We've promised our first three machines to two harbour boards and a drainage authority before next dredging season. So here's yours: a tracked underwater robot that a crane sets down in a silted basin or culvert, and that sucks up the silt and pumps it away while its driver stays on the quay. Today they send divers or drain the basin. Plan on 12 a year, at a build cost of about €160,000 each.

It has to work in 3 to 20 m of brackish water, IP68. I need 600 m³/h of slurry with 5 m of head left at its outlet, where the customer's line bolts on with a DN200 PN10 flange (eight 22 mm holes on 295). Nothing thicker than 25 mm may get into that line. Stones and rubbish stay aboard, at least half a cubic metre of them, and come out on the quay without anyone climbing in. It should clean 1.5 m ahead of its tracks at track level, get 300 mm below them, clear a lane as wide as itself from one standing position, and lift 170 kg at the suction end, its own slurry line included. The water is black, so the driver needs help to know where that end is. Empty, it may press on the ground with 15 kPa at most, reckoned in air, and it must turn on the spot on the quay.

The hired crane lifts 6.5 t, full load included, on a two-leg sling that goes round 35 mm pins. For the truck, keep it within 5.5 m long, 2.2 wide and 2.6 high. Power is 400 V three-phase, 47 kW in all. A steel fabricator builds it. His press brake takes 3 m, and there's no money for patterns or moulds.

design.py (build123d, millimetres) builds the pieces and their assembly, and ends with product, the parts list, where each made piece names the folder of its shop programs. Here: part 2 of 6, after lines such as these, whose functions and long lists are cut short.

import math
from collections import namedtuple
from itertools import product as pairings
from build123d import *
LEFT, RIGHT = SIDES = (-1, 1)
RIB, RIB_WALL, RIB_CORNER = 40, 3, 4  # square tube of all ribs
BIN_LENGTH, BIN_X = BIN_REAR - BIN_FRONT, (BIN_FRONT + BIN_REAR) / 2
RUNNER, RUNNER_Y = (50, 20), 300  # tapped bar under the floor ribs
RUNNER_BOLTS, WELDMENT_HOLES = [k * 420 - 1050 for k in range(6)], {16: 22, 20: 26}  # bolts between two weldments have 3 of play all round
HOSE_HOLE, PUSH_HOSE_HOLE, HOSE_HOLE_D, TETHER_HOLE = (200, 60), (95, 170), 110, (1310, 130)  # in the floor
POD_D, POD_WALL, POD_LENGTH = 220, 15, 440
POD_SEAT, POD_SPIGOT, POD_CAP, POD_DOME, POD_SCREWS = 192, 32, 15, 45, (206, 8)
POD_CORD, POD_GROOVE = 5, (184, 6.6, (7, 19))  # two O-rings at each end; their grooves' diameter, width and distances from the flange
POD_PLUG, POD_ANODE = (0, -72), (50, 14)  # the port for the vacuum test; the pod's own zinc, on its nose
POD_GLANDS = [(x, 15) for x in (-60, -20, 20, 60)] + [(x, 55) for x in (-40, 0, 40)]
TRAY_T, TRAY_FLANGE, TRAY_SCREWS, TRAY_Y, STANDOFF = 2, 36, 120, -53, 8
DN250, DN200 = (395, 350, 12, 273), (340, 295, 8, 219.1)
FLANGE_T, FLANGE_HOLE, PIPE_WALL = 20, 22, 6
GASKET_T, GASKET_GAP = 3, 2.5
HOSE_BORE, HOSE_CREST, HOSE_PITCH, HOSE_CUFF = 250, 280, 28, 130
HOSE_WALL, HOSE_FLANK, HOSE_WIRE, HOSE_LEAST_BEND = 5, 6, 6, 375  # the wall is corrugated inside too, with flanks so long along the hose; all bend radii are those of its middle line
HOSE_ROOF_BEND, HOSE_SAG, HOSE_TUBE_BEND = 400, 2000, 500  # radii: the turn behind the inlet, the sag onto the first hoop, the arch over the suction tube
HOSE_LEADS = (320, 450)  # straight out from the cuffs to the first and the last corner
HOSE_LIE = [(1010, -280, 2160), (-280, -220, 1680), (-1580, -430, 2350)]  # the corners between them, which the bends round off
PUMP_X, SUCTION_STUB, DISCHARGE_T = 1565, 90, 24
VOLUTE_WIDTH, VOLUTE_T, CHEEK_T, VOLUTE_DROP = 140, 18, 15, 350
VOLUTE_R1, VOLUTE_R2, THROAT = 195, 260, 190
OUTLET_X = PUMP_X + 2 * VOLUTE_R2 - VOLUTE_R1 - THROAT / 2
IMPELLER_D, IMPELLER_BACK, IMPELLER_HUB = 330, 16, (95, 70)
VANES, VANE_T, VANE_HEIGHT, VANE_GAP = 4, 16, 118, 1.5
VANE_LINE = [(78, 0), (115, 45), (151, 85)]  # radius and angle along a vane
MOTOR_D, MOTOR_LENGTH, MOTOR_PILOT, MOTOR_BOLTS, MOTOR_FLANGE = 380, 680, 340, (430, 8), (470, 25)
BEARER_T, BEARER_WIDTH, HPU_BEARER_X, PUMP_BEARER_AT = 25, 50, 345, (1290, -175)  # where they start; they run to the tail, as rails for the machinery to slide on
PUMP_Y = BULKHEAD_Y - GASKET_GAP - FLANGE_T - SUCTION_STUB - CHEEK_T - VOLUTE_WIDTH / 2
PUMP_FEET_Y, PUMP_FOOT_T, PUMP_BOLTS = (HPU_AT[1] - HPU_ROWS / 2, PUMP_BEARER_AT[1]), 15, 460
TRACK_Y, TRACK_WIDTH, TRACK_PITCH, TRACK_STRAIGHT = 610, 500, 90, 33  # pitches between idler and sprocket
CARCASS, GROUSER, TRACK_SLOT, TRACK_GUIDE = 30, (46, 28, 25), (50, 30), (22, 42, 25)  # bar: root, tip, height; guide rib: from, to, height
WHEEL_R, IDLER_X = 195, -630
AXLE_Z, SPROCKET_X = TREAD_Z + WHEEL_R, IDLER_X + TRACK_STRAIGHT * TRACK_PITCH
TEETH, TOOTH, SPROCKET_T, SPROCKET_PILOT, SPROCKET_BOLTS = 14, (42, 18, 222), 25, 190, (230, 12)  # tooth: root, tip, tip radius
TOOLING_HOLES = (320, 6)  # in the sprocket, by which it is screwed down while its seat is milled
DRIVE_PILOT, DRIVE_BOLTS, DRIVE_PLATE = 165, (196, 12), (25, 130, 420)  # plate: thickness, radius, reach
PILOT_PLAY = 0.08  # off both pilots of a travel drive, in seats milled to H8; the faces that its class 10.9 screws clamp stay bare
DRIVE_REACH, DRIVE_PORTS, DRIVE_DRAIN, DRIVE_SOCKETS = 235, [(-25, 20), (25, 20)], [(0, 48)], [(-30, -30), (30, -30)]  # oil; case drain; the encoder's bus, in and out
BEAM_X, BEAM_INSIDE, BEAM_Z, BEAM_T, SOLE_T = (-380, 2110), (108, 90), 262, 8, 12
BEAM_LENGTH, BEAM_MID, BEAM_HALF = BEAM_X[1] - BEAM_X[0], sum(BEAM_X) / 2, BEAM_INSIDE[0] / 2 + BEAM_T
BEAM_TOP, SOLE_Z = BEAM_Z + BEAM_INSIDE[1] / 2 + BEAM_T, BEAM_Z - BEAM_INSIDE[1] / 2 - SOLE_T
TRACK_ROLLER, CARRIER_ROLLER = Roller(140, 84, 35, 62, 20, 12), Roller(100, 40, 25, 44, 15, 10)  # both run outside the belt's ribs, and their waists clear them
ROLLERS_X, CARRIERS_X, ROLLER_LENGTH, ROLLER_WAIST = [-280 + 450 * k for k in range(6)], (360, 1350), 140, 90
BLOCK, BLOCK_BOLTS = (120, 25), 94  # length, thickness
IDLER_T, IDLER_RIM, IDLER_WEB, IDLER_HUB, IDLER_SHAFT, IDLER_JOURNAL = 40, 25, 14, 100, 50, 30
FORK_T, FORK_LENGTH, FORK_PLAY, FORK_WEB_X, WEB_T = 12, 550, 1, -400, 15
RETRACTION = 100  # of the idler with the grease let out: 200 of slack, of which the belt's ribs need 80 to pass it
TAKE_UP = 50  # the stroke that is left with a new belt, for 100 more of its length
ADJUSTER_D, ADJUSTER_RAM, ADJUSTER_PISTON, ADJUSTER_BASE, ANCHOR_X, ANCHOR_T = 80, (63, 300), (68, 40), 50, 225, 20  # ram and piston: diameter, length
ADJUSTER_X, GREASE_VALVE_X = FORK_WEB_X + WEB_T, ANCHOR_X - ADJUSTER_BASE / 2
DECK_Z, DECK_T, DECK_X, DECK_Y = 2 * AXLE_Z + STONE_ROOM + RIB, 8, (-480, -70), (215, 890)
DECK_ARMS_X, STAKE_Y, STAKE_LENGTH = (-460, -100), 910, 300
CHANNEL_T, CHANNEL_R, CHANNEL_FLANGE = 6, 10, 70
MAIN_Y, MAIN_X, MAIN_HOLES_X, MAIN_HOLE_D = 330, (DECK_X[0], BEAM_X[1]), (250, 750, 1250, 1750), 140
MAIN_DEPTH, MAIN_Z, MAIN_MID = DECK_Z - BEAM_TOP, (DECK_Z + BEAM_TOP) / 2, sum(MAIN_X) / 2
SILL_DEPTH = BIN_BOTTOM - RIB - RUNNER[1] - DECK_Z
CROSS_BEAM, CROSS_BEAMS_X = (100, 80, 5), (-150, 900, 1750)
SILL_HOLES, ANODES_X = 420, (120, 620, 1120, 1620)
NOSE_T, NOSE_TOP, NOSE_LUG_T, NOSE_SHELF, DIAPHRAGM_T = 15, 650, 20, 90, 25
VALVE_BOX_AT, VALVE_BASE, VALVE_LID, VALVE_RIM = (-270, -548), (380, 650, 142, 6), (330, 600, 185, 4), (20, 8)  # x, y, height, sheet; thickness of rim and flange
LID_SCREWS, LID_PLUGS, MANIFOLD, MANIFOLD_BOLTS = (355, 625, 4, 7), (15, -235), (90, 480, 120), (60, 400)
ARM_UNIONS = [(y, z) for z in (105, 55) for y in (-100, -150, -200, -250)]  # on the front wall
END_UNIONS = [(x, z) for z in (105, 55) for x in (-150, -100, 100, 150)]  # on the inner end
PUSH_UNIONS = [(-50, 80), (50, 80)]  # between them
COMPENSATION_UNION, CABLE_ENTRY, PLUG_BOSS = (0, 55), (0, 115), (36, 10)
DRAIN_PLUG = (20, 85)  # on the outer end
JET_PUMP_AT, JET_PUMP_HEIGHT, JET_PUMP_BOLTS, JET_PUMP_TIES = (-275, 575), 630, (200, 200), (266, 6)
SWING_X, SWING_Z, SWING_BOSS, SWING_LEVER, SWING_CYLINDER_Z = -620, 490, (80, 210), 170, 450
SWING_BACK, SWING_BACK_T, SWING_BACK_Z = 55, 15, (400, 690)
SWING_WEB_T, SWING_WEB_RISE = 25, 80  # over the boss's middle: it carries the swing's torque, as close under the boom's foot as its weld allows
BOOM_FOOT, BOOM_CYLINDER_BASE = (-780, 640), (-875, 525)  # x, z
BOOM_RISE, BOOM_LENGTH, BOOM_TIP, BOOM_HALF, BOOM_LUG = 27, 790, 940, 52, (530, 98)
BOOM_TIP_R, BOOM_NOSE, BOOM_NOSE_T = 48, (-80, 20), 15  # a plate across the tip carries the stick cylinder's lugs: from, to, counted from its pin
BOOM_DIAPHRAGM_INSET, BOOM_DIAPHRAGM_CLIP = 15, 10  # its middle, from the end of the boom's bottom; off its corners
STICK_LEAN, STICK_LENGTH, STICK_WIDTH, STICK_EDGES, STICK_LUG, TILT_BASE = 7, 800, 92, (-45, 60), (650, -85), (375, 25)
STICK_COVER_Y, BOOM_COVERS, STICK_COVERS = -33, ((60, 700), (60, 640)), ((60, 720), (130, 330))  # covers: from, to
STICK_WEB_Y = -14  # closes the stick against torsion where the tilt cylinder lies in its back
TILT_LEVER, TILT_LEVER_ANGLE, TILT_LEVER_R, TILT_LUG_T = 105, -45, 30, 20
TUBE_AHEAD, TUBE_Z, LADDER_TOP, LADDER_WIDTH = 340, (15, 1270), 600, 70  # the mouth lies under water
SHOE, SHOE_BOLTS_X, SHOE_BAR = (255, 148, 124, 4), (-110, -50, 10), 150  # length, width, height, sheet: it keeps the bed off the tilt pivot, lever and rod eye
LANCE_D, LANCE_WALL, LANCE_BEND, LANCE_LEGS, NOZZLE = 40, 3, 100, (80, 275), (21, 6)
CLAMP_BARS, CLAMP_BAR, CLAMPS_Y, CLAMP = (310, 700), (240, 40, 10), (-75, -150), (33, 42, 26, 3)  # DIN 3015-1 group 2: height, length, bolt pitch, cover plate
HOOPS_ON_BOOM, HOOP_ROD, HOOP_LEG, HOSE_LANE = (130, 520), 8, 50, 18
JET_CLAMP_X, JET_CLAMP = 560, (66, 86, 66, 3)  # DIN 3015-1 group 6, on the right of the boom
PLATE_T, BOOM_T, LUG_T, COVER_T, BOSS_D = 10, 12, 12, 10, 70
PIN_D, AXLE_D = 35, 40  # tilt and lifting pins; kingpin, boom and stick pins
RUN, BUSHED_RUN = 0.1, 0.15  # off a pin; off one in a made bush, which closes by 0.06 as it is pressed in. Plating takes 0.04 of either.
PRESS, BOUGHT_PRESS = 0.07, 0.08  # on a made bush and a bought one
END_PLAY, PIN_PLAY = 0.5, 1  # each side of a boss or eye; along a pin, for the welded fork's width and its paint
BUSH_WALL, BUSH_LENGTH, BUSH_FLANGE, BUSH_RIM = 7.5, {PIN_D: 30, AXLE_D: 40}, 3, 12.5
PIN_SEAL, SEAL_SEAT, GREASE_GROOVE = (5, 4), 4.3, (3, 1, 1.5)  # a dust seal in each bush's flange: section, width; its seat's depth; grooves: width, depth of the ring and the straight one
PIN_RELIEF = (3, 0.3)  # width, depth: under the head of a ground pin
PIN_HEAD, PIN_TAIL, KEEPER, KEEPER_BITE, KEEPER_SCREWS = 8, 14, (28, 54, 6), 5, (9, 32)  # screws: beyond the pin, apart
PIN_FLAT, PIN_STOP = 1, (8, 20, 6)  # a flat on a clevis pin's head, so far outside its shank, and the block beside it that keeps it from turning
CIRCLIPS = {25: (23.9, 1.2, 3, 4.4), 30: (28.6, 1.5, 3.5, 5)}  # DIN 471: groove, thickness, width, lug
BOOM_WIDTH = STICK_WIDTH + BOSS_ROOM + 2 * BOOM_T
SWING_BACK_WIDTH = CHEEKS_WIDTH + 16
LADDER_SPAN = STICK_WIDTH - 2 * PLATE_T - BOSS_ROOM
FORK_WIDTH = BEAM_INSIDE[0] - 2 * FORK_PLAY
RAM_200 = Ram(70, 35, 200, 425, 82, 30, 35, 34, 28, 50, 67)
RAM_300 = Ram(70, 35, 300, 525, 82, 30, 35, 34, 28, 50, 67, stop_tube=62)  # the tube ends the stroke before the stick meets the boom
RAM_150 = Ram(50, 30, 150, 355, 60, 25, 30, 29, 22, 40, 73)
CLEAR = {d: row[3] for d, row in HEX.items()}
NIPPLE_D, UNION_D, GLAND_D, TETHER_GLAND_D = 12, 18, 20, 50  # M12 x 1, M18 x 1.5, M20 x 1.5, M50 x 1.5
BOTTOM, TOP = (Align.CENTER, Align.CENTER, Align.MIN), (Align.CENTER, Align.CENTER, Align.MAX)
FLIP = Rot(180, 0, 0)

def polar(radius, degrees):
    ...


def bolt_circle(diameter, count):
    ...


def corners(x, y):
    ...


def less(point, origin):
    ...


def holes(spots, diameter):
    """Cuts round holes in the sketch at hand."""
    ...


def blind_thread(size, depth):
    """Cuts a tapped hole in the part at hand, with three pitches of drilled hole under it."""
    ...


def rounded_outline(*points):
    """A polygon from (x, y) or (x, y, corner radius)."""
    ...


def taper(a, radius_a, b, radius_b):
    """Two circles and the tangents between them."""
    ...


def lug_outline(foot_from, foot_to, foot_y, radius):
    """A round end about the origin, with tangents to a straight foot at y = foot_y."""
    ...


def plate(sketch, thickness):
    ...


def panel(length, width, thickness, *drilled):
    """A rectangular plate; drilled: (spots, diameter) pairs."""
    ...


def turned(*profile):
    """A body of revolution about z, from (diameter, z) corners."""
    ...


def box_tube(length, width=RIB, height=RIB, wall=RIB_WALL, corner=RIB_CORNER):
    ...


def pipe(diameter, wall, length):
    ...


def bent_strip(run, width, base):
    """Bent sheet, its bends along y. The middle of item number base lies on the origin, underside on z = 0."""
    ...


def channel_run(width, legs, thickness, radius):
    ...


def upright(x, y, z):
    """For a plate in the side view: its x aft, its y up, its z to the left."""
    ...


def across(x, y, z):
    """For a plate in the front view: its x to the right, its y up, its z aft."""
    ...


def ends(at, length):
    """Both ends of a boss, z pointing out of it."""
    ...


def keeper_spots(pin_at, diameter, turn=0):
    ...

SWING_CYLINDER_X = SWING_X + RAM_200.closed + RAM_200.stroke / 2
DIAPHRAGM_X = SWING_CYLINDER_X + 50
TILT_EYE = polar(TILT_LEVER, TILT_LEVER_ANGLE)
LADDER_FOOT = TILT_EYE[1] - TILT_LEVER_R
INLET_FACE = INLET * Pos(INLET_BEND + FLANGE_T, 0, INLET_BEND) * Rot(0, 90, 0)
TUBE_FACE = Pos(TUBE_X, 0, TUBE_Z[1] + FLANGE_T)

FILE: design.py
def volute_outline(wall):
    """So far outside the water's way; the discharge points to -y."""
    small, large = VOLUTE_R1 + wall, VOLUTE_R2 + wall
    near, far = [OUTLET_X - PUMP_X + side * (THROAT / 2 + wall) for side in SIDES]
    tongue = (near, -math.sqrt(small ** 2 - near ** 2))
    with BuildSketch(mode=Mode.PRIVATE) as outline:
        with BuildLine():
            ThreePointArc(tongue, (0, -small), (-small, 0))
            ThreePointArc((-small, 0), (large - small, large), (far, 0))
            Polyline((far, 0), (far, -VOLUTE_DROP), (near, -VOLUTE_DROP), tongue)
        make_face()
    return outline.sketch


CASING_HALF = VOLUTE_WIDTH / 2 + CHEEK_T
SUCTION_Z, DISCHARGE = -CASING_HALF - SUCTION_STUB - FLANGE_T, Pos(OUTLET_X - PUMP_X, -VOLUTE_DROP) * Rot(-90, 0, 0)


def pump_casing():
    """The suction points to -z and the motor sits at +z; both flanges are EN 1092 DN200 PN10, tapped M20."""
    bore, back = DN200[3] - 2 * PIPE_WALL, 2 * VOLUTE_R2 - VOLUTE_R1 + VOLUTE_T
    with BuildPart() as casing:
        extrude(volute_outline(VOLUTE_T), amount=CASING_HALF, dir=(0, 0, 1), both=True)
        add(turned((0, SUCTION_Z), (DN200[0], SUCTION_Z), (DN200[0], SUCTION_Z + FLANGE_T), (bore + 2 * CHEEK_T, SUCTION_Z + FLANGE_T), (bore + 2 * CHEEK_T, VOLUTE_WIDTH / 2),
                   (MOTOR_FLANGE[0], VOLUTE_WIDTH / 2), (MOTOR_FLANGE[0], CASING_HALF), (0, CASING_HALF)))
        with Locations(DISCHARGE):
            Cylinder(DN200[0] / 2, DISCHARGE_T, align=BOTTOM)
            with Locations(*bolt_circle(*DN200[1:3])):
                Cylinder(10, DISCHARGE_T, align=BOTTOM, mode=Mode.SUBTRACT)
        extrude(volute_outline(0), amount=VOLUTE_WIDTH / 2, dir=(0, 0, 1), both=True, mode=Mode.SUBTRACT)
        with Locations(DISCHARGE):
            Box(THROAT + 8, VOLUTE_WIDTH + 8, DISCHARGE_T, align=BOTTOM)
        with BuildSketch(Plane(DISCHARGE)):
            Circle(bore / 2)
            Rectangle(THROAT, VOLUTE_WIDTH, mode=Mode.INTERSECT)
        extrude(amount=DISCHARGE_T, mode=Mode.SUBTRACT)
        Cylinder(bore / 2, -SUCTION_Z, align=TOP, mode=Mode.SUBTRACT)
        Cylinder(MOTOR_PILOT / 2, CASING_HALF, align=BOTTOM, mode=Mode.SUBTRACT)
        with Locations(*[(x, y, SUCTION_Z) for x, y in bolt_circle(*DN200[1:3])]):
            Cylinder(10, FLANGE_T, align=BOTTOM, mode=Mode.SUBTRACT)
        with Locations(*[(x, y, -CASING_HALF) for x, y in bolt_circle(IMPELLER_D - 30, 3)]):
            Cylinder(13, 25, align=TOP)  # screws that set the wear plate to the vanes
        with Locations(across(back, -100, 0)):
            Cylinder(CASING_HALF - 5, CHEEK_T, align=BOTTOM)  # cover of the hand hole, which faces the tail door
            with Locations(*bolt_circle(2 * CASING_HALF - 35, 4)):
                Cylinder(9, CHEEK_T + 8, align=BOTTOM)
        with Locations(upright(VOLUTE_R2 - VOLUTE_R1, VOLUTE_R2 + VOLUTE_T + 35, 0)):
            Cylinder(20, 40, align=BOTTOM)  # air-release valve at the crown
    return casing.part


def impeller():
    """Open, with backward-curved vanes; its back lies on z = 0."""
    with BuildPart() as wheel:
        Cylinder(IMPELLER_D / 2, IMPELLER_BACK, align=BOTTOM)
        Cylinder(IMPELLER_HUB[0] / 2, IMPELLER_HUB[1], align=BOTTOM)
        with BuildSketch():
            with PolarLocations(0, VANES):
                SlotArc(Edge.make_three_point_arc(*[polar(radius, -angle) for radius, angle in VANE_LINE]), VANE_T)
        extrude(amount=IMPELLER_BACK + VANE_HEIGHT, dir=(0, 0, 1))
    return wheel.part


MOTOR_SEAT = Pos(0, 0, CASING_HALF) * Rot(0, 180, 0)
MOTOR_ENTRIES = [Rot(0, 0, -45) * Pos(0, MOTOR_D / 2 + 50, z - MOTOR_LENGTH) * Rot(-90, 0, 0) for z in (120, 200)]  # of its power and its sensor cable
SHAFT_SHOULDER = CHEEK_T + VOLUTE_WIDTH - VANE_GAP - VANE_HEIGHT - IMPELLER_BACK  # from the motor's flange


def pump_motor():
    """Casing, stator and oil chamber; the flange's face lies on z = 0 and the shaft points to +z. Slots in its feet let the pump be drawn up to the bulkhead."""
    flange_d, flange_t = MOTOR_FLANGE
    with BuildPart() as motor:
        add(turned((60.2, CHEEK_T), (MOTOR_PILOT, CHEEK_T), (MOTOR_PILOT, 0), (flange_d, 0), (flange_d, -flange_t), (300, -flange_t), (300, -120), (MOTOR_D, -140),
                   (MOTOR_D, -MOTOR_LENGTH + 60), (300, -MOTOR_LENGTH), (0, -MOTOR_LENGTH), (0, -631), (60.2, -631), (60.2, -570), (232, -570), (232, -170), (60.2, -170)))
        with Locations(*[(x, y, -flange_t) for x, y in bolt_circle(*MOTOR_BOLTS)]):
            Cylinder(9, 8, align=TOP)  # flange bolts
        for at, radius in zip(MOTOR_ENTRIES, (30, 15)):
            with Locations(at):
                Cylinder(radius, 55, align=TOP)
        for z in [y - PUMP_Y + CASING_HALF for y in PUMP_FEET_Y]:
            with BuildSketch(Plane.XY.offset(z)):
                add(rounded_outline((-190, -VOLUTE_DROP), (190, -VOLUTE_DROP), (80, -120), (-80, -120)))
                holes(pairings((-110, 110), [70 - VOLUTE_DROP]), 40)  # for the winch that draws it out
            extrude(amount=10, both=True)
            with BuildSketch(Plane((0, -VOLUTE_DROP, z), x_dir=(1, 0, 0), z_dir=(0, 1, 0))):
                Rectangle(PUMP_BOLTS + 60, BEARER_WIDTH)
                with GridLocations(PUMP_BOLTS, 0, 2, 1):
                    SlotCenterToCenter(8, WELDMENT_HOLES[16], rotation=90, mode=Mode.SUBTRACT)
            extrude(amount=PUMP_FOOT_T)
    return motor.part


def make_slurry_pump():
    with BuildPart() as pump:
        add(pump_casing())
        add(MOTOR_SEAT * pump_motor())
    return pump.part


def make_pump_rotor():
    """The motor's rotor and shaft, with the impeller."""
    with BuildPart() as rotor:
        add(turned((0, -630), (60, -630), (60, -569), (230, -569), (230, -171), (60, -171), (60, SHAFT_SHOULDER), (0, SHAFT_SHOULDER)))
        add(Pos(0, 0, SHAFT_SHOULDER) * impeller())
    return rotor.part


# ---------------------------------------------------------------- Chassis

MAIN_RUN = channel_run(MAIN_DEPTH, CHANNEL_FLANGE, CHANNEL_T, CHANNEL_R)
SILL_RUN = channel_run(SILL_DEPTH, CHANNEL_FLANGE, CHANNEL_T, CHANNEL_R)


def make_main_beam():
    with BuildPart() as beam:
        add(bent_strip(MAIN_RUN, MAIN_X[1] - MAIN_X[0], 2))
        with Locations(*[(0, x - MAIN_MID) for x in MAIN_HOLES_X]):
            Hole(MAIN_HOLE_D / 2)
    return beam.part


def make_sill():
    with BuildPart() as sill:
        add(bent_strip(SILL_RUN, BIN_LENGTH, 2))
        with GridLocations(0, SILL_HOLES, 1, 5):
            Hole(HOSE_HOLE_D / 2)
        with Locations(*[Pos(SILL_DEPTH / 2, x, RUNNER_Y - MAIN_Y + CHANNEL_FLANGE) * Rot(0, 90, 0) for x in RUNNER_BOLTS]):
            Cylinder(WELDMENT_HOLES[16] / 2, CHANNEL_T, align=TOP, mode=Mode.SUBTRACT)
    return sill.part


def make_cross_beam():
    return box_tube(2 * (TRACK_Y - BEAM_HALF), *CROSS_BEAM, corner=8)


def make_drive_beam():
    """Ties the two drive plates against the sprockets' overhang."""
    return box_tube(2 * (TRACK_Y - BEAM_HALF - DRIVE_PLATE[0]), *CROSS_BEAM, corner=8)


def make_outrigger():
    return box_tube(STAKE_Y - RIB / 2 - MAIN_Y)


STAKE_Z = DECK_Z - STAKE_LENGTH / 2
OUTRIGGERS_Z = (DECK_Z - RIB / 2, BEAM_TOP + RIB / 2)


def make_stake():
    """Ties the deck to the track beam outside the belt, and unbolts to let the belt off; its x points outward."""
    with BuildPart() as stake:
        add(box_tube(STAKE_LENGTH))
        with Locations(*[Pos(0, 0, z - STAKE_Z) * Rot(0, 90, 0) for z in OUTRIGGERS_Z]):
            Cylinder(CLEAR[10] / 2, RIB, mode=Mode.SUBTRACT)
            Cylinder(9, RIB / 2, align=BOTTOM, mode=Mode.SUBTRACT)  # lets the screw's head through
    return stake.part


DECK_MID = (sum(DECK_X) / 2, sum(DECK_Y) / 2)


def make_deck(side):
    at, bolts = (VALVE_BOX_AT, MANIFOLD_BOLTS) if side == LEFT else (JET_PUMP_AT, JET_PUMP_BOLTS)
    with BuildSketch() as face:
        RectangleRounded(DECK_X[1] - DECK_X[0], DECK_Y[1] - DECK_Y[0], 15)
        with Locations(less(at, (DECK_MID[0], side * DECK_MID[1]))):
            holes(corners(*bolts), CLEAR[10])
    return plate(face, DECK_T)


def make_nose_plate():
    """Closes the main beams and carries the kingpin's lugs; its origin lies at the height of the swing boss."""
    bottom, deck, top = BEAM_TOP - SWING_Z, DECK_Z - SWING_Z, NOSE_TOP - SWING_Z
    with BuildSketch() as face:
        add(rounded_outline((-MAIN_Y, bottom), (MAIN_Y, bottom), (MAIN_Y, deck), (200, deck, 20), (120, top, 20), (-120, top, 20), (-200, deck, 20), (-MAIN_Y, deck)))
        with Locations((SWING_LEVER - 10, SWING_CYLINDER_Z - SWING_Z)):
            RectangleRounded(170, 110, 25, mode=Mode.SUBTRACT)  # for the swing cylinder
    return plate(face, NOSE_T)


def make_nose_deck():
    """Backs the upper nose lug, from deck to deck"""
    return panel(NOSE_SHELF, 2 * DECK_Y[0], PLATE_T)


def make_nose_shelf():
    """Backs the lower nose lug, from beam to beam"""
    return panel(NOSE_SHELF, 2 * (MAIN_Y - CHANNEL_T), NOSE_T)


def make_nose_lug(tapped=False):
    with BuildSketch() as face:
        add(lug_outline(-95, 95, MAIN_X[0] - NOSE_T - SWING_X, 45))
        holes([(0, 0)], AXLE_D)
        if tapped:
            holes(keeper_spots((0, 0), AXLE_D, 90), 8)
    return plate(face, NOSE_LUG_T)


def make_diaphragm():
    """Takes the swing cylinder's thrust between the main beams."""
    with BuildSketch() as face:
        RectangleRounded(2 * (MAIN_Y - CHANNEL_T), MAIN_DEPTH - 2 * CHANNEL_T, CHANNEL_R + 2)
        with Locations((-120, 0)):
            SlotOverall(300, 160, mode=Mode.SUBTRACT)
    return plate(face, DIAPHRAGM_T)


def make_cylinder_lug(reach, foot=(-60, 60)):
    with BuildSketch() as face:
        add(lug_outline(*foot, reach, 32))
        holes([(0, 0)], RAM_200.pin)
    return plate(face, LUG_T)


def make_swing_cylinder_lug():
    return make_cylinder_lug(DIAPHRAGM_X - SWING_CYLINDER_X)


# ---------------------------------------------------------------- Running gear, but for the belts

def make_beam_side():
    """The hole takes the track adjuster's grease valve on the outer side, and its bolt on the inner."""
    return panel(BEAM_LENGTH, BEAM_INSIDE[1], BEAM_T, ([(GREASE_VALVE_X - BEAM_MID, 0)], WELDMENT_HOLES[16]))


def idler_notch():
    """Cuts the room for the retracted idler in the sketch at hand."""
    with Locations((-BEAM_LENGTH / 2, 0)):
        RectangleRounded(2 * (IDLER_X + WHEEL_R + RETRACTION + 8 - BEAM_X[0]), IDLER_T + 8, 6, mode=Mode.SUBTRACT)


BLOCK_FACE = ROLLER_LENGTH / 2 + BUSH_FLANGE + END_PLAY
BLOCK_SPOTS = corners(BLOCK_BOLTS, 2 * BLOCK_FACE + BLOCK[1])


def roller_seats(places, hole):
    """Widens the sketch at hand for the rollers' end blocks."""
    with Locations(*[(x - BEAM_MID, 0) for x in places]):
        RectangleRounded(BLOCK[0] + 14, 2 * (BLOCK_FACE + BLOCK[1]) + 8, 10)
        holes(BLOCK_SPOTS, hole)


def make_beam_top():
    with BuildSketch() as face:
        Rectangle(BEAM_LENGTH, 2 * BEAM_HALF)
        roller_seats(CARRIERS_X, CLEAR[CARRIER_ROLLER.bolt])
        idler_notch()
    return plate(face, BEAM_T)


def make_beam_sole():
    with BuildSketch() as face:
        Rectangle(BEAM_LENGTH, 2 * BEAM_HALF + 16)
        roller_seats(ROLLERS_X, TRACK_ROLLER.bolt)
        with Locations(*[((a + b) / 2 - BEAM_MID, 0) for a, b in zip(ROLLERS_X[1:], ROLLERS_X[2:])]):
            SlotOverall(260, 80, mode=Mode.SUBTRACT)  # lets silt out
        idler_notch()
    return plate(face, SOLE_T)


def make_tension_anchor():
    """Takes the track adjuster's thrust; its hole lets the beam flood and drain."""
    return panel(*BEAM_INSIDE, ANCHOR_T, ([(0, -15)], 20))


def make_drive_plate():
    thickness, radius, reach = DRIVE_PLATE
    low, high = BEAM_Z - BEAM_INSIDE[1] / 2 - AXLE_Z, BEAM_TOP - AXLE_Z
    with BuildSketch() as face:
        add(rounded_outline((-reach, low + 5), (BEAM_X[1] - SPROCKET_X + 10, low + 5), (-40, -radius + 8), (0, 0), (-20, radius - 3), (BEAM_X[1] - SPROCKET_X + 10, high), (-reach, high)))
        Circle(radius)
        holes([(0, 0)], DRIVE_PILOT)
        holes(bolt_circle(*DRIVE_BOLTS), CLEAR[12])
    return plate(face, thickness)


def make_sprocket():
    root, tip, tip_radius = TOOTH
    with BuildSketch() as face:
        Circle(WHEEL_R)
        with PolarLocations(0, TEETH, start_angle=90):
            add(rounded_outline((WHEEL_R - 3, -root / 2), (tip_radius, -tip / 2, 6), (tip_radius, tip / 2, 6), (WHEEL_R - 3, root / 2)))
        holes([(0, 0)], SPROCKET_PILOT)
        holes(bolt_circle(*SPROCKET_BOLTS), CLEAR[12])
        holes(bolt_circle(*TOOLING_HOLES), CLEAR[6])
    return plate(face, SPROCKET_T)


def make_travel_motor():
    """The fixed part of a travel drive; z points outward from the sprocket's middle."""
    seat, pilot = -BEAM_HALF, DRIVE_PILOT - PILOT_PLAY
    with BuildPart() as motor:
        add(turned((0, 12 - DRIVE_REACH), (130, 12 - DRIVE_REACH), (140, -190), (pilot - 6, -190), (pilot, -184), (pilot, seat), (222, seat), (222, seat + 20), (180, seat + 20),
                   (180, -32), (110, -32), (110, 70), (0, 70)))
        with Locations(*[(x, y, seat) for x, y in bolt_circle(*DRIVE_BOLTS)]):
            Cylinder(6, 20, align=BOTTOM, mode=Mode.SUBTRACT)
        for spots, diameter in ((DRIVE_PORTS, 22), (DRIVE_DRAIN, 18), (DRIVE_SOCKETS, 12)):
            with Locations(*[(x, y, -DRIVE_REACH) for x, y in spots]):
                Cylinder(diameter / 2, 12, align=BOTTOM)
    return motor.part


def make_travel_hub():
    seat, pilot = -SPROCKET_T / 2, SPROCKET_PILOT - PILOT_PLAY
    with BuildPart() as hub:
        add(turned((110.1, -31.5), (256, -31.5), (256, seat), (pilot, seat), (pilot, 30), (184, 36), (184, 112), (178, 112), (178, 114), (184, 114), (184, 122),
                   (178, 125), (0, 125), (0, 70.5), (110.1, 70.5)))
        with Locations(*[(x, y, seat) for x, y in bolt_circle(*SPROCKET_BOLTS)]):
            Cylinder(6, 19, align=TOP, mode=Mode.SUBTRACT)
        with Locations(*[(x, y, 125) for x, y in bolt_circle(156, 10)]):
            Hole(6, 4)  # the cover's screws
    return hub.part


def belt_stations(shift):
    """Places at each pitch round the belt, shifted by a part of a pitch; x points outward from the line of the axles."""
    half, straight = TRACK_STRAIGHT * TRACK_PITCH / 2, [Pos(TRACK_PITCH * (k + shift - TRACK_STRAIGHT / 2), 0) * Rot(0, 0, 90) for k in range(TRACK_STRAIGHT)]
    bend = [Pos(half, 0) * Rot(0, 0, 90 - (k + shift) * 360 / TEETH) for k in range(TEETH // 2)]
    return [Rot(0, 0, turn) * at for turn in (0, 180) for at in straight + bend]


def make_track():
    span, (root, tip, height), (guide_from, guide_to, guide_height) = TRACK_STRAIGHT * TRACK_PITCH, GROUSER, TRACK_GUIDE
    outside = WHEEL_R + CARCASS
    with BuildPart() as belt:
        with BuildSketch():
            SlotCenterToCenter(span, 2 * outside)
            with Locations(*belt_stations(0.5)):
                add(rounded_outline((outside - 3, -root / 2), (outside + height, -tip / 2), (outside + height, tip / 2), (outside - 3, root / 2)))
            SlotCenterToCenter(span, 2 * WHEEL_R, mode=Mode.SUBTRACT)
        extrude(amount=TRACK_WIDTH / 2, both=True)
        with BuildSketch(Plane.XY.offset(guide_from), Plane.XY.offset(-guide_to)):
            SlotCenterToCenter(span, 2 * WHEEL_R + 2)
            SlotCenterToCenter(span, 2 * (WHEEL_R - guide_height), mode=Mode.SUBTRACT)
        extrude(amount=guide_to - guide_from)
        with Locations(*[at * Pos(WHEEL_R + CARCASS / 2, 0) for at in belt_stations(0)]):
            Box(CARCASS + 10, *TRACK_SLOT, mode=Mode.SUBTRACT)  # for the sprocket's teeth
    return belt.part


def make_roller(size):
    """The shell of a bought roller; the bushes, the oil and the face seals in it are left out"""
    half, waist, seal, hub = ROLLER_LENGTH / 2, ROLLER_WAIST / 2, BLOCK_FACE - END_PLAY, size.neck
    end = [(size.waist, waist), (size.tread, waist), (size.tread, half - 2), (size.tread - 4, half), (hub, half), (hub, seal), (size.shaft + RUN, seal)]
    return turned(*end, *[(d, -z) for d, z in reversed(end)])

def make_roller_shaft(size, foot):
    """With its two end blocks, whose feet lie so far along +y."""
    (length, thickness), neck, ear = BLOCK, size.neck, foot - size.ear
    with BuildPart() as shaft:
        Cylinder(size.shaft / 2, 2 * BLOCK_FACE)
        with BuildSketch(Plane.XY.offset(BLOCK_FACE), Plane.XY.offset(-BLOCK_FACE - thickness)):
            add(rounded_outline((-length / 2, foot), (-length / 2, ear), (-neck / 2, ear, 4), (-neck / 2, 0), (neck / 2, 0), (neck / 2, ear, 4), (length / 2, ear), (length / 2, foot)))
            Circle(neck / 2)
        extrude(amount=thickness)
        with Locations(*[upright(x, foot, z) for x, z in BLOCK_SPOTS]):
            Cylinder(CLEAR[size.bolt] / 2, size.ear, align=BOTTOM, mode=Mode.SUBTRACT)
    return shaft.part


FORK_GAP, ADJUSTER_LENGTH = FORK_WIDTH - 2 * FORK_T, ANCHOR_X - ADJUSTER_X
IDLER_SHAFT_TIP = FORK_WIDTH / 2 - END_PLAY


def make_idler_wheel():
    """The wheel of a bought idler; the bushes, the oil and the face seals in it are left out"""
    rim, hub = 2 * (WHEEL_R - IDLER_RIM), FORK_GAP / 2 - END_PLAY
    end = [(2 * WHEEL_R, IDLER_T / 2), (rim, IDLER_T / 2), (rim - 10, IDLER_WEB / 2), (IDLER_HUB + 10, IDLER_WEB / 2), (IDLER_HUB, hub), (IDLER_SHAFT + RUN, hub)]
    return turned(*end, *[(d, -z) for d, z in reversed(end)])


def make_idler_shaft():
    """A bolt in each end clamps its shoulder to the fork."""
    end = [(IDLER_SHAFT, FORK_GAP / 2), (IDLER_JOURNAL, FORK_GAP / 2), (IDLER_JOURNAL, IDLER_SHAFT_TIP), (16, IDLER_SHAFT_TIP), (16, IDLER_SHAFT_TIP - 30), (0, IDLER_SHAFT_TIP - 30)]
    return turned(*end, *[(d, -z) for d, z in reversed(end)])


def make_fork_plate():
    """Slides in the track beam; the belt's pull keeps the idler's shaft at the bottom of the slot."""
    low, high = [BEAM_Z - AXLE_Z + side * (BEAM_INSIDE[1] / 2 - FORK_PLAY) for side in SIDES]
    neck = BEAM_X[0] - RETRACTION - 20 - IDLER_X
    with BuildSketch() as face:
        add(rounded_outline((0, -50), (neck, low, 100), (FORK_LENGTH, low, 8), (FORK_LENGTH, high, 8), (neck, high), (0, 50)))
        Circle(50)
        with Locations((-30, 0)):
            SlotCenterToCenter(60, IDLER_JOURNAL + 0.4, mode=Mode.SUBTRACT)
    return plate(face, FORK_T)


def make_fork_web():
    return panel(FORK_GAP, BEAM_INSIDE[1] - 6, WEB_T, ([(0, 0)], CLEAR[16]))


ADJUSTER_BOLT, ADJUSTER_VALVE = [across(x, 0, GREASE_VALVE_X - ADJUSTER_X) * turn for x, turn in ((-BEAM_INSIDE[0] / 2, FLIP), (BEAM_INSIDE[0] / 2 - 4, Location()))]


def make_adjuster_barrel():
    """The grease cylinder; z runs aft from the fork's web, and its base is bolted to the beam's inner side, at -x."""
    neck, bore, mouth, base = ADJUSTER_RAM[0] + RUN, ADJUSTER_PISTON[0] + RUN, RETRACTION + 20, ADJUSTER_LENGTH - ADJUSTER_BASE
    gland, floor = ADJUSTER_RAM[1] - ADJUSTER_PISTON[1] - TAKE_UP, ADJUSTER_RAM[1] + RETRACTION
    with BuildPart() as barrel:
        add(turned((neck, mouth), (ADJUSTER_D, mouth), (ADJUSTER_D, base), (0, base), (0, floor), (bore, floor), (bore, gland), (neck, gland)))
        with Locations((-BEAM_INSIDE[0] / 2, 0, base)):
            Box(BEAM_INSIDE[0] - 4, BEAM_INSIDE[1] - 4, ADJUSTER_BASE, align=(Align.MIN, Align.CENTER, Align.MIN))
        with Locations(ADJUSTER_BOLT, ADJUSTER_VALVE):
            Hole(8, 22)
    return barrel.part


def make_adjuster_ram():
    """Holds the nitrogen spring, which gives only at twice the drive's peak pull."""
    (diameter, length), (piston, land) = ADJUSTER_RAM, ADJUSTER_PISTON
    return turned((16, 0), (diameter, 0), (diameter, length - land), (piston, length - land), (piston, length), (0, length), (0, 22), (16, 22))


def make_grease_valve():
    with BuildPart() as valve:
        add(turned((0, -14), (16, -14), (16, 0), (20, 0), (20, 14), (4.5, 14), (4.5, 32), (6.5, 33.5), (6.5, 34.5), (4, 36.5), (0, 36.5)))
        add(hexagon(19, 14, 14))
    return valve.part


# ---------------------------------------------------------------- Pivots

def make_boss(outside, length, pin):
    bore, half = pin + 2 * BUSH_WALL, length / 2
    end = [(outside, half - 1), (outside - 2, half), (bore + 2, half), (bore, half - 1)]
    return turned(*end, *[(d, -z) for d, z in reversed(end)])


def make_swing_boss():
    return make_boss(*SWING_BOSS, AXLE_D)


def make_boom_boss():
    return make_boss(BOSS_D, BOOM_WIDTH, AXLE_D)


def make_stick_boss():
    return make_boss(BOSS_D, STICK_WIDTH, AXLE_D)


def make_tilt_boss():
    return make_boss(BOSS_D - 5, LADDER_SPAN, PIN_D)


def make_bush(pin):
    """The flange, which takes the thrust and holds the seal, stands on z = 0. Grease runs along a groove at +x to a ring groove and on to the seal."""
    outside, flange, seat, length = pin + 2 * BUSH_WALL + PRESS, pin + 2 * BUSH_RIM, pin + 2 * PIN_SEAL[0], BUSH_LENGTH[pin]
    (width, ring, straight), shoulder = GREASE_GROOVE, BUSH_FLANGE - SEAL_SEAT
    with BuildPart() as bush:
        add(turned((pin, shoulder), (seat, shoulder), (seat, BUSH_FLANGE - 0.5), (seat + 1, BUSH_FLANGE), (flange, BUSH_FLANGE), (flange, 0), (outside, 0), (outside, 1 - length),
                   (outside - 1, -length), (pin + 1, -length), (pin, 0.5 - length)))
        with Locations((0, 0, -length / 2)):
            Cylinder(pin / 2 + ring, width, mode=Mode.SUBTRACT)
            Box(pin / 2 + straight, width, 2 * length, align=(Align.MIN, Align.CENTER, Align.CENTER), mode=Mode.SUBTRACT)
    return bush.part


def make_pin_seal(pin):
    """Its back lies on z = 0. The lip points outward, so that it wipes the pin and lets old grease out; it is drawn into the pin."""
    (section, width), lip = PIN_SEAL, pin - 1
    outside = pin + 2 * section + BOUGHT_PRESS
    return turned((pin + 1, 0), (outside, 0), (outside, width), (outside - 4, width), (outside - 5, 1.5), (pin + 3.5, 1.5), (lip + 2.5, width), (lip, width), (lip, width - 0.5), (pin + 1, 1.5))


def make_pivot_pin(diameter, grip, greased=True):
    """Its head stands on z = 0; a keeper plate bites into a slot beyond the far cheek. A greased one is hardened and ground."""
    shank, tip, (width, depth) = diameter - BUSHED_RUN, -grip - PIN_TAIL, PIN_RELIEF
    neck = [(shank - 2 * depth, 0), (shank - 2 * depth, -width), (shank, -width)] if greased else [(shank, 0)]
    with BuildPart() as pin:
        add(turned((0, PIN_HEAD), (diameter + 13, PIN_HEAD), (diameter + 15, PIN_HEAD - 1), (diameter + 15, 0), *neck, (shank, tip + 2), (shank - 4, tip), (0, tip)))
        with Locations((diameter / 2 - KEEPER_BITE, 0, -grip - (PIN_PLAY + KEEPER[2]) / 2)):
            Box(diameter, diameter, KEEPER[2] + PIN_PLAY, align=(Align.MIN, Align.CENTER, Align.CENTER), mode=Mode.SUBTRACT)
        if greased:
            with Locations((0, 0, PIN_HEAD)):
                Hole(NIPPLE_D / 2, 8)
                Hole((NIPPLE_D - 1) / 2, PIN_HEAD + grease_depth(grip) + 3)
            with Locations(Pos(0, 0, -grease_depth(grip)) * Rot(0, 90, 0)):
                Cylinder(2, diameter, align=BOTTOM, mode=Mode.SUBTRACT)
    return pin.part


def grease_depth(grip):
    """The grease leaves the pin in the room between the two bushes."""
    return min(grip / 2, 68)


def make_keeper():
    """Its origin lies on the pin's skin."""
    width, length, thickness = KEEPER
    with BuildSketch() as face:
        with Locations((width / 2 - KEEPER_BITE + 0.3, 0)):
            RectangleRounded(width, length, 3)
        holes([(KEEPER_SCREWS[0], side * KEEPER_SCREWS[1] / 2) for side in SIDES], CLEAR[8])
    return plate(face, thickness)


def make_clevis_pin(diameter, grip):
    """Its head stands on z = 0, with the flat toward +x; the groove takes a DIN 471 circlip."""
    shank, (groove, ring, _, _), start = diameter - RUN, CIRCLIPS[diameter], -grip - PIN_PLAY
    with BuildPart() as pin:
        add(turned((0, 6), (diameter + 8, 6), (diameter + 10, 5), (diameter + 10, 0), (shank, 0), (shank, start), (groove, start), (groove, start - ring - 0.1), (shank, start - ring - 0.1),
                   (shank, start - 5), (shank - 2, start - 6), (0, start - 6)))
        split(bisect_by=Plane.YZ.offset(diameter / 2 + PIN_FLAT), keep=Keep.BOTTOM)
    return pin.part


def make_pin_stop():
    return panel(*PIN_STOP)


def make_spacer(ram, gap):
    """Centres a cylinder's eye in a wider fork."""
    return pipe(ram.pin + 10, 4.75, (gap - ram.eye_width) / 2 - END_PLAY)


# ---------------------------------------------------------------- Arm

def make_swing_cheek(tapped=False):
    """Its origin is the boom's foot pin."""
    base, back, top = less(BOOM_CYLINDER_BASE, BOOM_FOOT), SWING_X - SWING_BACK - SWING_BACK_T - BOOM_FOOT[0], SWING_BACK_Z[1] - BOOM_FOOT[1]
    with BuildSketch() as face:
        add(rounded_outline((base[0], base[1] - 40), (back, SWING_BACK_Z[0] + 10 - BOOM_FOOT[1]), (back, top), (-50, top, 45), (-50, -45, 25), (base[0] - 10, base[1] + 38)))
        with Locations(base):
            Circle(40)
        holes([(0, 0)], AXLE_D)
        holes([base], RAM_200.pin)
        if tapped:
            holes(keeper_spots((0, 0), AXLE_D), 8)
    return plate(face, LUG_T)


def make_boom_cylinder_lug():
    """Carries the pin close beside the cylinder's eye"""
    return make_cylinder_lug(SWING_X - SWING_BACK - SWING_BACK_T - BOOM_CYLINDER_BASE[0])


def make_swing_back():
    return panel(SWING_BACK_WIDTH, SWING_BACK_Z[1] - SWING_BACK_Z[0], SWING_BACK_T)


def make_swing_web(lever=False):
    """Ties the kingpin's boss to the back plate; two of them reach out as the swing cylinder's lever."""
    half, thickness = (75, LUG_T) if lever else (SWING_BACK_WIDTH / 2, SWING_WEB_T)
    with BuildSketch() as face:
        add(rounded_outline((-SWING_BACK, -half), (0, -55), (0, 55), (-SWING_BACK, half)))
        add(taper((0, 0), SWING_BACK, (0, SWING_LEVER), 32)) if lever else Circle(SWING_BACK)
        holes([(0, 0)], SWING_BOSS[0] + 0.3)
        if lever:
            holes([(0, SWING_LEVER)], RAM_200.pin)
    return plate(face, thickness)


def make_boom_plate(tapped=False):
    with BuildSketch() as face:
        add(rounded_outline((0, -BOOM_HALF), (BOOM_LENGTH + 20, -BOOM_HALF - 8, 200), (BOOM_TIP, -BOOM_TIP_R), (BOOM_TIP, BOOM_TIP_R), (BOOM_LENGTH - 20, 72, 200),
                            (490, 75, 10), (475, BOOM_HALF, 10), (0, BOOM_HALF)))
        Circle(BOOM_HALF)
        with Locations((BOOM_TIP, 0)):
            Circle(BOOM_TIP_R)
        with Locations((125, 2), (410, 2)):
            SlotOverall(80, 24, mode=Mode.SUBTRACT)  # the box floods and drains here
        holes([(0, 0)], BOSS_D + 0.3)
        holes([(BOOM_LENGTH, 0)], AXLE_D)
        holes([(BOOM_TIP, 0)], RAM_300.pin)
        if tapped:
            holes(keeper_spots((BOOM_LENGTH, 0), AXLE_D, 180), 8)
            holes([(JET_CLAMP_X, side * JET_CLAMP[2] / 2) for side in SIDES], 6)
    return plate(face, BOOM_T)


def make_boom_cover(which):
    start, end = BOOM_COVERS[which]
    return panel(end - start, BOOM_WIDTH - 2 * BOOM_T, COVER_T)


BOOM_COVER_Y = BOOM_HALF - 4 - COVER_T / 2


def make_boom_diaphragm():
    """Keeps the boom's box square behind the fork when a side load twists it; air and water pass its clipped corners"""
    with BuildSketch() as face:
        Rectangle(2 * BOOM_COVER_Y - COVER_T, BOOM_WIDTH - 2 * BOOM_T)
        chamfer(face.vertices(), BOOM_DIAPHRAGM_CLIP)
    return plate(face, COVER_T)


def make_boom_lug():
    return make_cylinder_lug(BOOM_COVER_Y + COVER_T / 2 - BOOM_LUG[1], (-50, 105))


def make_boom_nose():
    return panel(BOOM_NOSE[1] - BOOM_NOSE[0], BOOM_WIDTH - 2 * BOOM_T, BOOM_NOSE_T)


def make_stick_cylinder_lug():
    """Hangs from the boom's nose, and carries the pin close beside the cylinder's eye"""
    return make_cylinder_lug(BOOM_NOSE_T - BOOM_TIP_R, (-60, BOOM_NOSE[1]))


def make_hose_hoop():
    """Stands on the boom, in the plane y = 0."""
    radius = (BOOM_WIDTH - 2 * BOOM_T - HOOP_ROD) / 2 - 2
    with BuildPart() as hoop:
        with BuildLine(Plane.XZ):
            Line((-radius, 0), (-radius, HOOP_LEG))
            ThreePointArc((-radius, HOOP_LEG), (0, HOOP_LEG + radius), (radius, HOOP_LEG))
            Line((radius, HOOP_LEG), (radius, 0))
        with BuildSketch():
            with Locations((-radius, 0)):
                Circle(HOOP_ROD / 2)
        sweep()
    return hoop.part


def make_stick_plate(tapped=False):
    front, rear = STICK_EDGES
    with BuildSketch() as face:
        add(rounded_outline((0, front), (STICK_LENGTH, front), (STICK_LENGTH, -front), (STICK_LENGTH - 110, rear, 150), (150, rear, 150), (0, -front)))
        with Locations((0, 0), (STICK_LENGTH, 0)):
            Circle(-front)
        with Locations((190, 10)):
            SlotOverall(80, 24, mode=Mode.SUBTRACT)
        holes([(0, 0)], BOSS_D + 0.3)
        holes([(STICK_LENGTH, 0)], PIN_D)
        holes([TILT_BASE], RAM_150.pin)
        if tapped:
            holes(keeper_spots((STICK_LENGTH, 0), PIN_D, 180), 8)
    return plate(face, PLATE_T)


def make_stick_cover(which):
    start, end = STICK_COVERS[which]
    return panel(end - start, STICK_WIDTH - 2 * PLATE_T, COVER_T)


def make_stick_lug():
    return make_cylinder_lug(STICK_COVER_Y - COVER_T / 2 - STICK_LUG[1], (-50, 65))


def make_tilt_cylinder_lug():
    """Stands on the stick's web, against a side plate, and carries the pin close beside the cylinder's eye"""
    with BuildSketch() as face:
        add(lug_outline(-70, 26, STICK_WEB_Y + COVER_T / 2 - TILT_BASE[1], 26))
        holes([(0, 0)], RAM_150.pin)
    return plate(face, TILT_LUG_T)


CLAMP_BAR_Y = STICK_EDGES[1] - 5 - CLAMP_BAR[0] / 2


def make_clamp_bar():
    length, width, thickness = CLAMP_BAR
    return panel(width, length, thickness, ([(0, y - CLAMP_BAR_Y + side * CLAMP[2] / 2) for y in CLAMPS_Y for side in SIDES], 6))


def make_suction_tube():
    return pipe(DN250[3], PIPE_WALL, TUBE_Z[1] - TUBE_Z[0])


def make_ladder_plate():
    """Welded along the tube; its origin is the tilt pin, and its tail is the tilt cylinder's lever."""
    wall = math.sqrt((DN250[3] / 2) ** 2 - (LADDER_SPAN / 2 - LUG_T) ** 2) - TUBE_AHEAD
    with BuildSketch() as face:
        add(rounded_outline((wall, LADDER_FOOT), (TILT_EYE[0], LADDER_FOOT), (0, 44), (wall + LADDER_WIDTH, 60, 40), (wall + LADDER_WIDTH, LADDER_TOP - 40, 20), (wall, LADDER_TOP)))
        add(taper((0, 0), 46, TILT_EYE, TILT_LEVER_R))
        with Locations(*[(wall + LADDER_WIDTH / 2, z) for z in (170, 320, 470)]):
            RectangleRounded(36, 100, 8, mode=Mode.SUBTRACT)
        holes([(0, 0)], BOSS_D - 5 + 0.3)
        holes([TILT_EYE], RAM_150.pin)
    return plate(face, LUG_T)


SHOE_RUN = channel_run(*SHOE[1:], 5)


def make_shoe_bar():
    """Between the feet of the ladder plates."""
    return panel(SHOE_BAR, LADDER_SPAN - 2 * LUG_T, LUG_T, ([(x - SHOE_BOLTS_X[1], 0) for x in SHOE_BOLTS_X], 10))


def make_tilt_shoe():
    """Its y points aft from the tilt pin; the holes in its walls let the grease gun through."""
    with BuildPart() as shoe:
        add(bent_strip(SHOE_RUN, SHOE[0], 2))
        with Locations(*[(0, x) for x in SHOE_BOLTS_X]):
            Hole(CLEAR[10] / 2)
        with Locations(across(0, 0, SHOE[3] - LADDER_FOOT)):
            Hole(9)
    return shoe.part


def make_mouth_guard():
    """Keeps out what would block the hose."""
    with BuildSketch() as face:
        Circle(DN250[3] / 2)
        holes([(0, 0)], DN250[3] - 28)
        with GridLocations(0, 86, 1, 2):
            Rectangle(DN250[3] - 28, 12)
    return plate(face, PLATE_T)


def make_jet_lance():
    """Takes the pale hose along +x and turns the jet down beside the mouth."""
    inlet, drop = LANCE_LEGS
    with BuildPart() as lance:
        with BuildLine(Plane.XZ):
            FilletPolyline((0, 0), (0, drop + LANCE_BEND), (-inlet - LANCE_BEND, drop + LANCE_BEND), radius=LANCE_BEND)
        with BuildSketch():
            Circle(LANCE_D / 2)
            Circle(LANCE_D / 2 - LANCE_WALL, mode=Mode.SUBTRACT)
        sweep()
    return lance.part


def make_jet_nozzle():
    """Orifice plate: 20 m3/h at 4 bar"""
    with BuildSketch() as face:
        Circle(LANCE_D / 2)
        holes([(0, 0)], NOZZLE[0])
    return plate(face, NOZZLE[1])


def suction_hose_line():
    """The hose's middle line from cuff to cuff: straights and tangent arcs."""
    inlet, tube = [Plane(face).offset(GASKET_GAP + FLANGE_T + HOSE_CUFF) for face in (INLET_FACE, TUBE_FACE)]
    through = [inlet.origin, inlet.offset(HOSE_LEADS[0]).origin, *map(Vector, HOSE_LIE), tube.offset(HOSE_LEADS[1]).origin, tube.origin]
    radii = (HOSE_ROOF_BEND, HOSE_ROOF_BEND, HOSE_SAG, HOSE_TUBE_BEND, HOSE_TUBE_BEND)
    edges, at = [], inlet.origin
    for before, corner, after, radius in zip(through, through[1:], through[2:], radii):
        into, out = (corner - before).normalized(), (after - corner).normalized()
        setback = radius * math.tan(math.acos(into.dot(out)) / 2)
        start, end = corner - into * setback, corner + out * setback
        edges += [Edge.make_line(at, start), Edge.make_tangent_arc(start, into, end)]
        at = end
    return Wire([*edges, Edge.make_line(at, tube.origin)])


def make_suction_hose():
    """Smooth cuffs, and between them a wall that folds between the turns of its wire helix. The turns are drawn as rings, without the wire in their crests"""
    middle = suction_hose_line()
    ribs = round(middle.length / HOSE_PITCH)
    depth = (HOSE_CREST - HOSE_BORE) / 2 - HOSE_WALL
    foot, mitre = HOSE_PITCH / 4 - HOSE_FLANK / 2, HOSE_WALL / 2 * math.tan(math.atan2(depth, HOSE_FLANK) / 2)

    def skin(cuff, root, flank_at):
        """The rings of one side of the wall, from the inlet to the tube."""
        crest = root + 2 * depth
        fold = [(flank_at, root), (flank_at + HOSE_FLANK, crest), (HOSE_PITCH - flank_at - HOSE_FLANK, crest), (HOSE_PITCH - flank_at, root)]
        folds = [((k + along / HOSE_PITCH) / ribs, d) for k in range(ribs) for along, d in fold]
        sections, seam = [], Vector(0, 0, -1)
        for share, d in [(0, cuff), *folds[1:-1], (1, cuff)]:
            heading = middle.tangent_at(share)
            seam = (seam - heading * seam.dot(heading)).normalized()
            sections.append((Plane(middle.position_at(share), x_dir=seam, z_dir=heading), d))
        sections = [(sections[0][0].offset(-HOSE_CUFF), cuff), *sections, (sections[-1][0].offset(HOSE_CUFF), cuff)]
        return [Edge.make_circle(d / 2, at) for at, d in sections]

    rings = skin(HOSE_CREST, HOSE_BORE + 2 * HOSE_WALL, foot - mitre) + skin(HOSE_BORE, HOSE_BORE, foot + mitre)[::-1]
    with BuildPart() as hose:
        add(Solid(Shell([Face.make_surface_from_curves(a, b) for a, b in zip(rings, rings[1:] + rings[:1])])).fix(), clean=False)
    return hose.part


def make_hose_end():
    """The flanged nipple that is built into each cuff; its face lies on z = 0."""
    with BuildPart() as end:
        add(turned((HOSE_BORE - 10, 0), (DN250[0], 0), (DN250[0], FLANGE_T), (HOSE_BORE, FLANGE_T), (HOSE_BORE, FLANGE_T + HOSE_CUFF - 20), (HOSE_BORE - 10, FLANGE_T + HOSE_CUFF - 20)))
        with Locations(*bolt_circle(*DN250[1:3])):
            Hole(FLANGE_HOLE / 2)
    return end.part


# ---------------------------------------------------------------- Valve box

BASE_RUN = channel_run(VALVE_BASE[0], VALVE_BASE[2], VALVE_BASE[3], 8)
LID_RUN = channel_run(VALVE_LID[0], VALVE_LID[2], VALVE_LID[3], 5)
LID_SPOTS = [(LID_SCREWS[0] * (i / (LID_SCREWS[2] - 1) - 0.5), LID_SCREWS[1] * (k / (LID_SCREWS[3] - 1) - 0.5))
             for i in range(LID_SCREWS[2]) for k in range(LID_SCREWS[3]) if i in (0, LID_SCREWS[2] - 1) or k in (0, LID_SCREWS[3] - 1)]


def make_valve_base():
    with BuildPart() as base:
        add(bent_strip(BASE_RUN, VALVE_BASE[1] - 2 * VALVE_BASE[3], 2))
        with Locations(*corners(*MANIFOLD_BOLTS)):
            Hole(CLEAR[10] / 2)
        with Locations(*[across(-VALVE_BASE[0] / 2, y, z) for y, z in ARM_UNIONS]):
            Cylinder(UNION_D / 2 + 0.25, VALVE_BASE[3], align=BOTTOM, mode=Mode.SUBTRACT)
    return base.part


def box_end(size, radius, *drilled):
    width, _, height, thickness = size
    with BuildSketch() as face:
        add(rounded_outline((-width / 2, 0, radius), (width / 2, 0, radius), (width / 2, height), (-width / 2, height)))
        for spots, diameter in drilled:
            holes(spots, diameter)
    return plate(face, thickness)


def make_valve_base_end(inner):
    drilled = [([*END_UNIONS, *PUSH_UNIONS, COMPENSATION_UNION], UNION_D + 0.5), ([CABLE_ENTRY], GLAND_D)] if inner else [([DRAIN_PLUG], UNION_D)]
    return box_end(VALVE_BASE, 14, *drilled)


def lid_frame(thickness, hole, inside):
    with BuildSketch() as face:
        RectangleRounded(*VALVE_BASE[:2], 4)
        RectangleRounded(VALVE_LID[0] - 2 * inside, VALVE_LID[1] - 2 * inside, 10, mode=Mode.SUBTRACT)
        if hole:
            holes(LID_SPOTS, hole)
    return plate(face, thickness)


def make_valve_rim():
    """Its threads are blind, so that no oil gets past the gasket."""
    with BuildPart() as rim:
        add(lid_frame(VALVE_RIM[0], None, 10))
        with Locations(*[(x, y, VALVE_RIM[0] / 2) for x, y in LID_SPOTS]):
            blind_thread(8, 12)
    return rim.part


def make_manifold_gasket():
    """Seals the valve bank's bolts in the floor of the box."""
    return panel(*MANIFOLD[:2], GASKET_T, (corners(*MANIFOLD_BOLTS), CLEAR[10]))


def make_plug_boss():
    with BuildSketch() as face:
        Circle(PLUG_BOSS[0] / 2)
        holes([(0, 0)], UNION_D)
    return plate(face, PLUG_BOSS[1])


def make_lid_flange():
    return lid_frame(VALVE_RIM[1], CLEAR[8], 10)


def make_lid_gasket():
    return lid_frame(GASKET_T, CLEAR[8], 8)


def make_valve_lid():
    """Its top lies on z = 0, and its walls rise from there."""
    with BuildPart() as lid:
        add(bent_strip(LID_RUN, VALVE_LID[1] - 2 * VALVE_LID[3], 2))
        with Locations(*[(0, y) for y in LID_PLUGS]):
            Hole(UNION_D / 2)
    return lid.part


def make_valve_lid_end():
    return box_end(VALVE_LID, 9)


def make_manifold():
    """Eight stations, each with its NG6 proportional valve and two coils."""
    width, length, height = MANIFOLD
    with BuildPart() as bank:
        Box(width, length, height, align=BOTTOM)
        with Locations((0, 0, height)):
            with GridLocations(0, 56, 1, 8):
                Box(76, 46, 60, align=BOTTOM)
                with Locations(Pos(0, 0, 32) * Rot(0, 90, 0)):
                    Cylinder(22, 220)
                with GridLocations(150, 0, 2, 1):
                    with Locations((0, 0, 50)):
                        Box(30, 30, 40, align=BOTTOM)
        with Locations((0, length / 2, height - 15)):
            Box(60, 20, 30, align=(Align.CENTER, Align.MIN, Align.CENTER))  # multi-pin plug of the coils
        with Locations(*corners(*MANIFOLD_BOLTS)):
            Cylinder(5, 22, align=BOTTOM, mode=Mode.SUBTRACT)
    return bank.part


# ---------------------------------------------------------------- Control pod

def make_pod_tube():
    half = POD_LENGTH / 2
    end = [(POD_D, half), (POD_SEAT + 2, half), (POD_SEAT, half - 3), (POD_SEAT, half - POD_SPIGOT - 2), (POD_D - 2 * POD_WALL, half - POD_SPIGOT - 2)]
    with BuildPart() as tube:
        add(turned(*end, *[(d, -z) for d, z in reversed(end)]))
        with Locations(*[at * Pos(x, y) for at in ends(Location(), POD_LENGTH) for x, y in bolt_circle(*POD_SCREWS)]):
            blind_thread(6, 13)
    return tube.part


def pod_cap(*crown):
    """The flange stands on z = 0, and the spigot with the O-rings points to -z."""
    (groove, width, starts), spigot = POD_GROOVE, POD_SEAT - 0.1
    grooves = [corner for start in starts for corner in ((spigot, -start), (groove, -start), (groove, -start - width), (spigot, -start - width))]
    with BuildPart() as cap:
        add(turned(*crown, (POD_D - 2, POD_CAP), (POD_D, POD_CAP - 1), (POD_D, 0), (spigot, 0), *grooves, (spigot, 1 - POD_SPIGOT), (spigot - 2, -POD_SPIGOT), (0, -POD_SPIGOT)))
        with Locations(*bolt_circle(*POD_SCREWS)):
            Hole(CLEAR[6] / 2)
    return cap.part


def make_pod_nose():
    with BuildPart() as nose:
        add(pod_cap((0, POD_DOME), (110, POD_DOME), (188, POD_CAP + 4), (188, POD_CAP)))
        with Locations((0, 0, POD_DOME)):
            blind_thread(6, 14)  # for the anode, whose seat stays bare
    return nose.part


def make_pod_cap():
    with BuildPart() as cap:
        add(pod_cap((0, POD_CAP)))
        with Locations(*[(x, y, POD_CAP) for x, y in POD_GLANDS]):
            Hole(GLAND_D / 2, 14)
            Hole(18.5 / 2)
        with Locations((*POD_PLUG, POD_CAP)):
            Hole(UNION_D / 2, 15)
            Hole((UNION_D - 1.5) / 2)
        with Locations(*[Pos(side * TRAY_SCREWS / 2, TRAY_Y + TRAY_FLANGE - 12, -POD_SPIGOT) * FLIP for side in SIDES]):
            blind_thread(6, 13)
    return cap.part
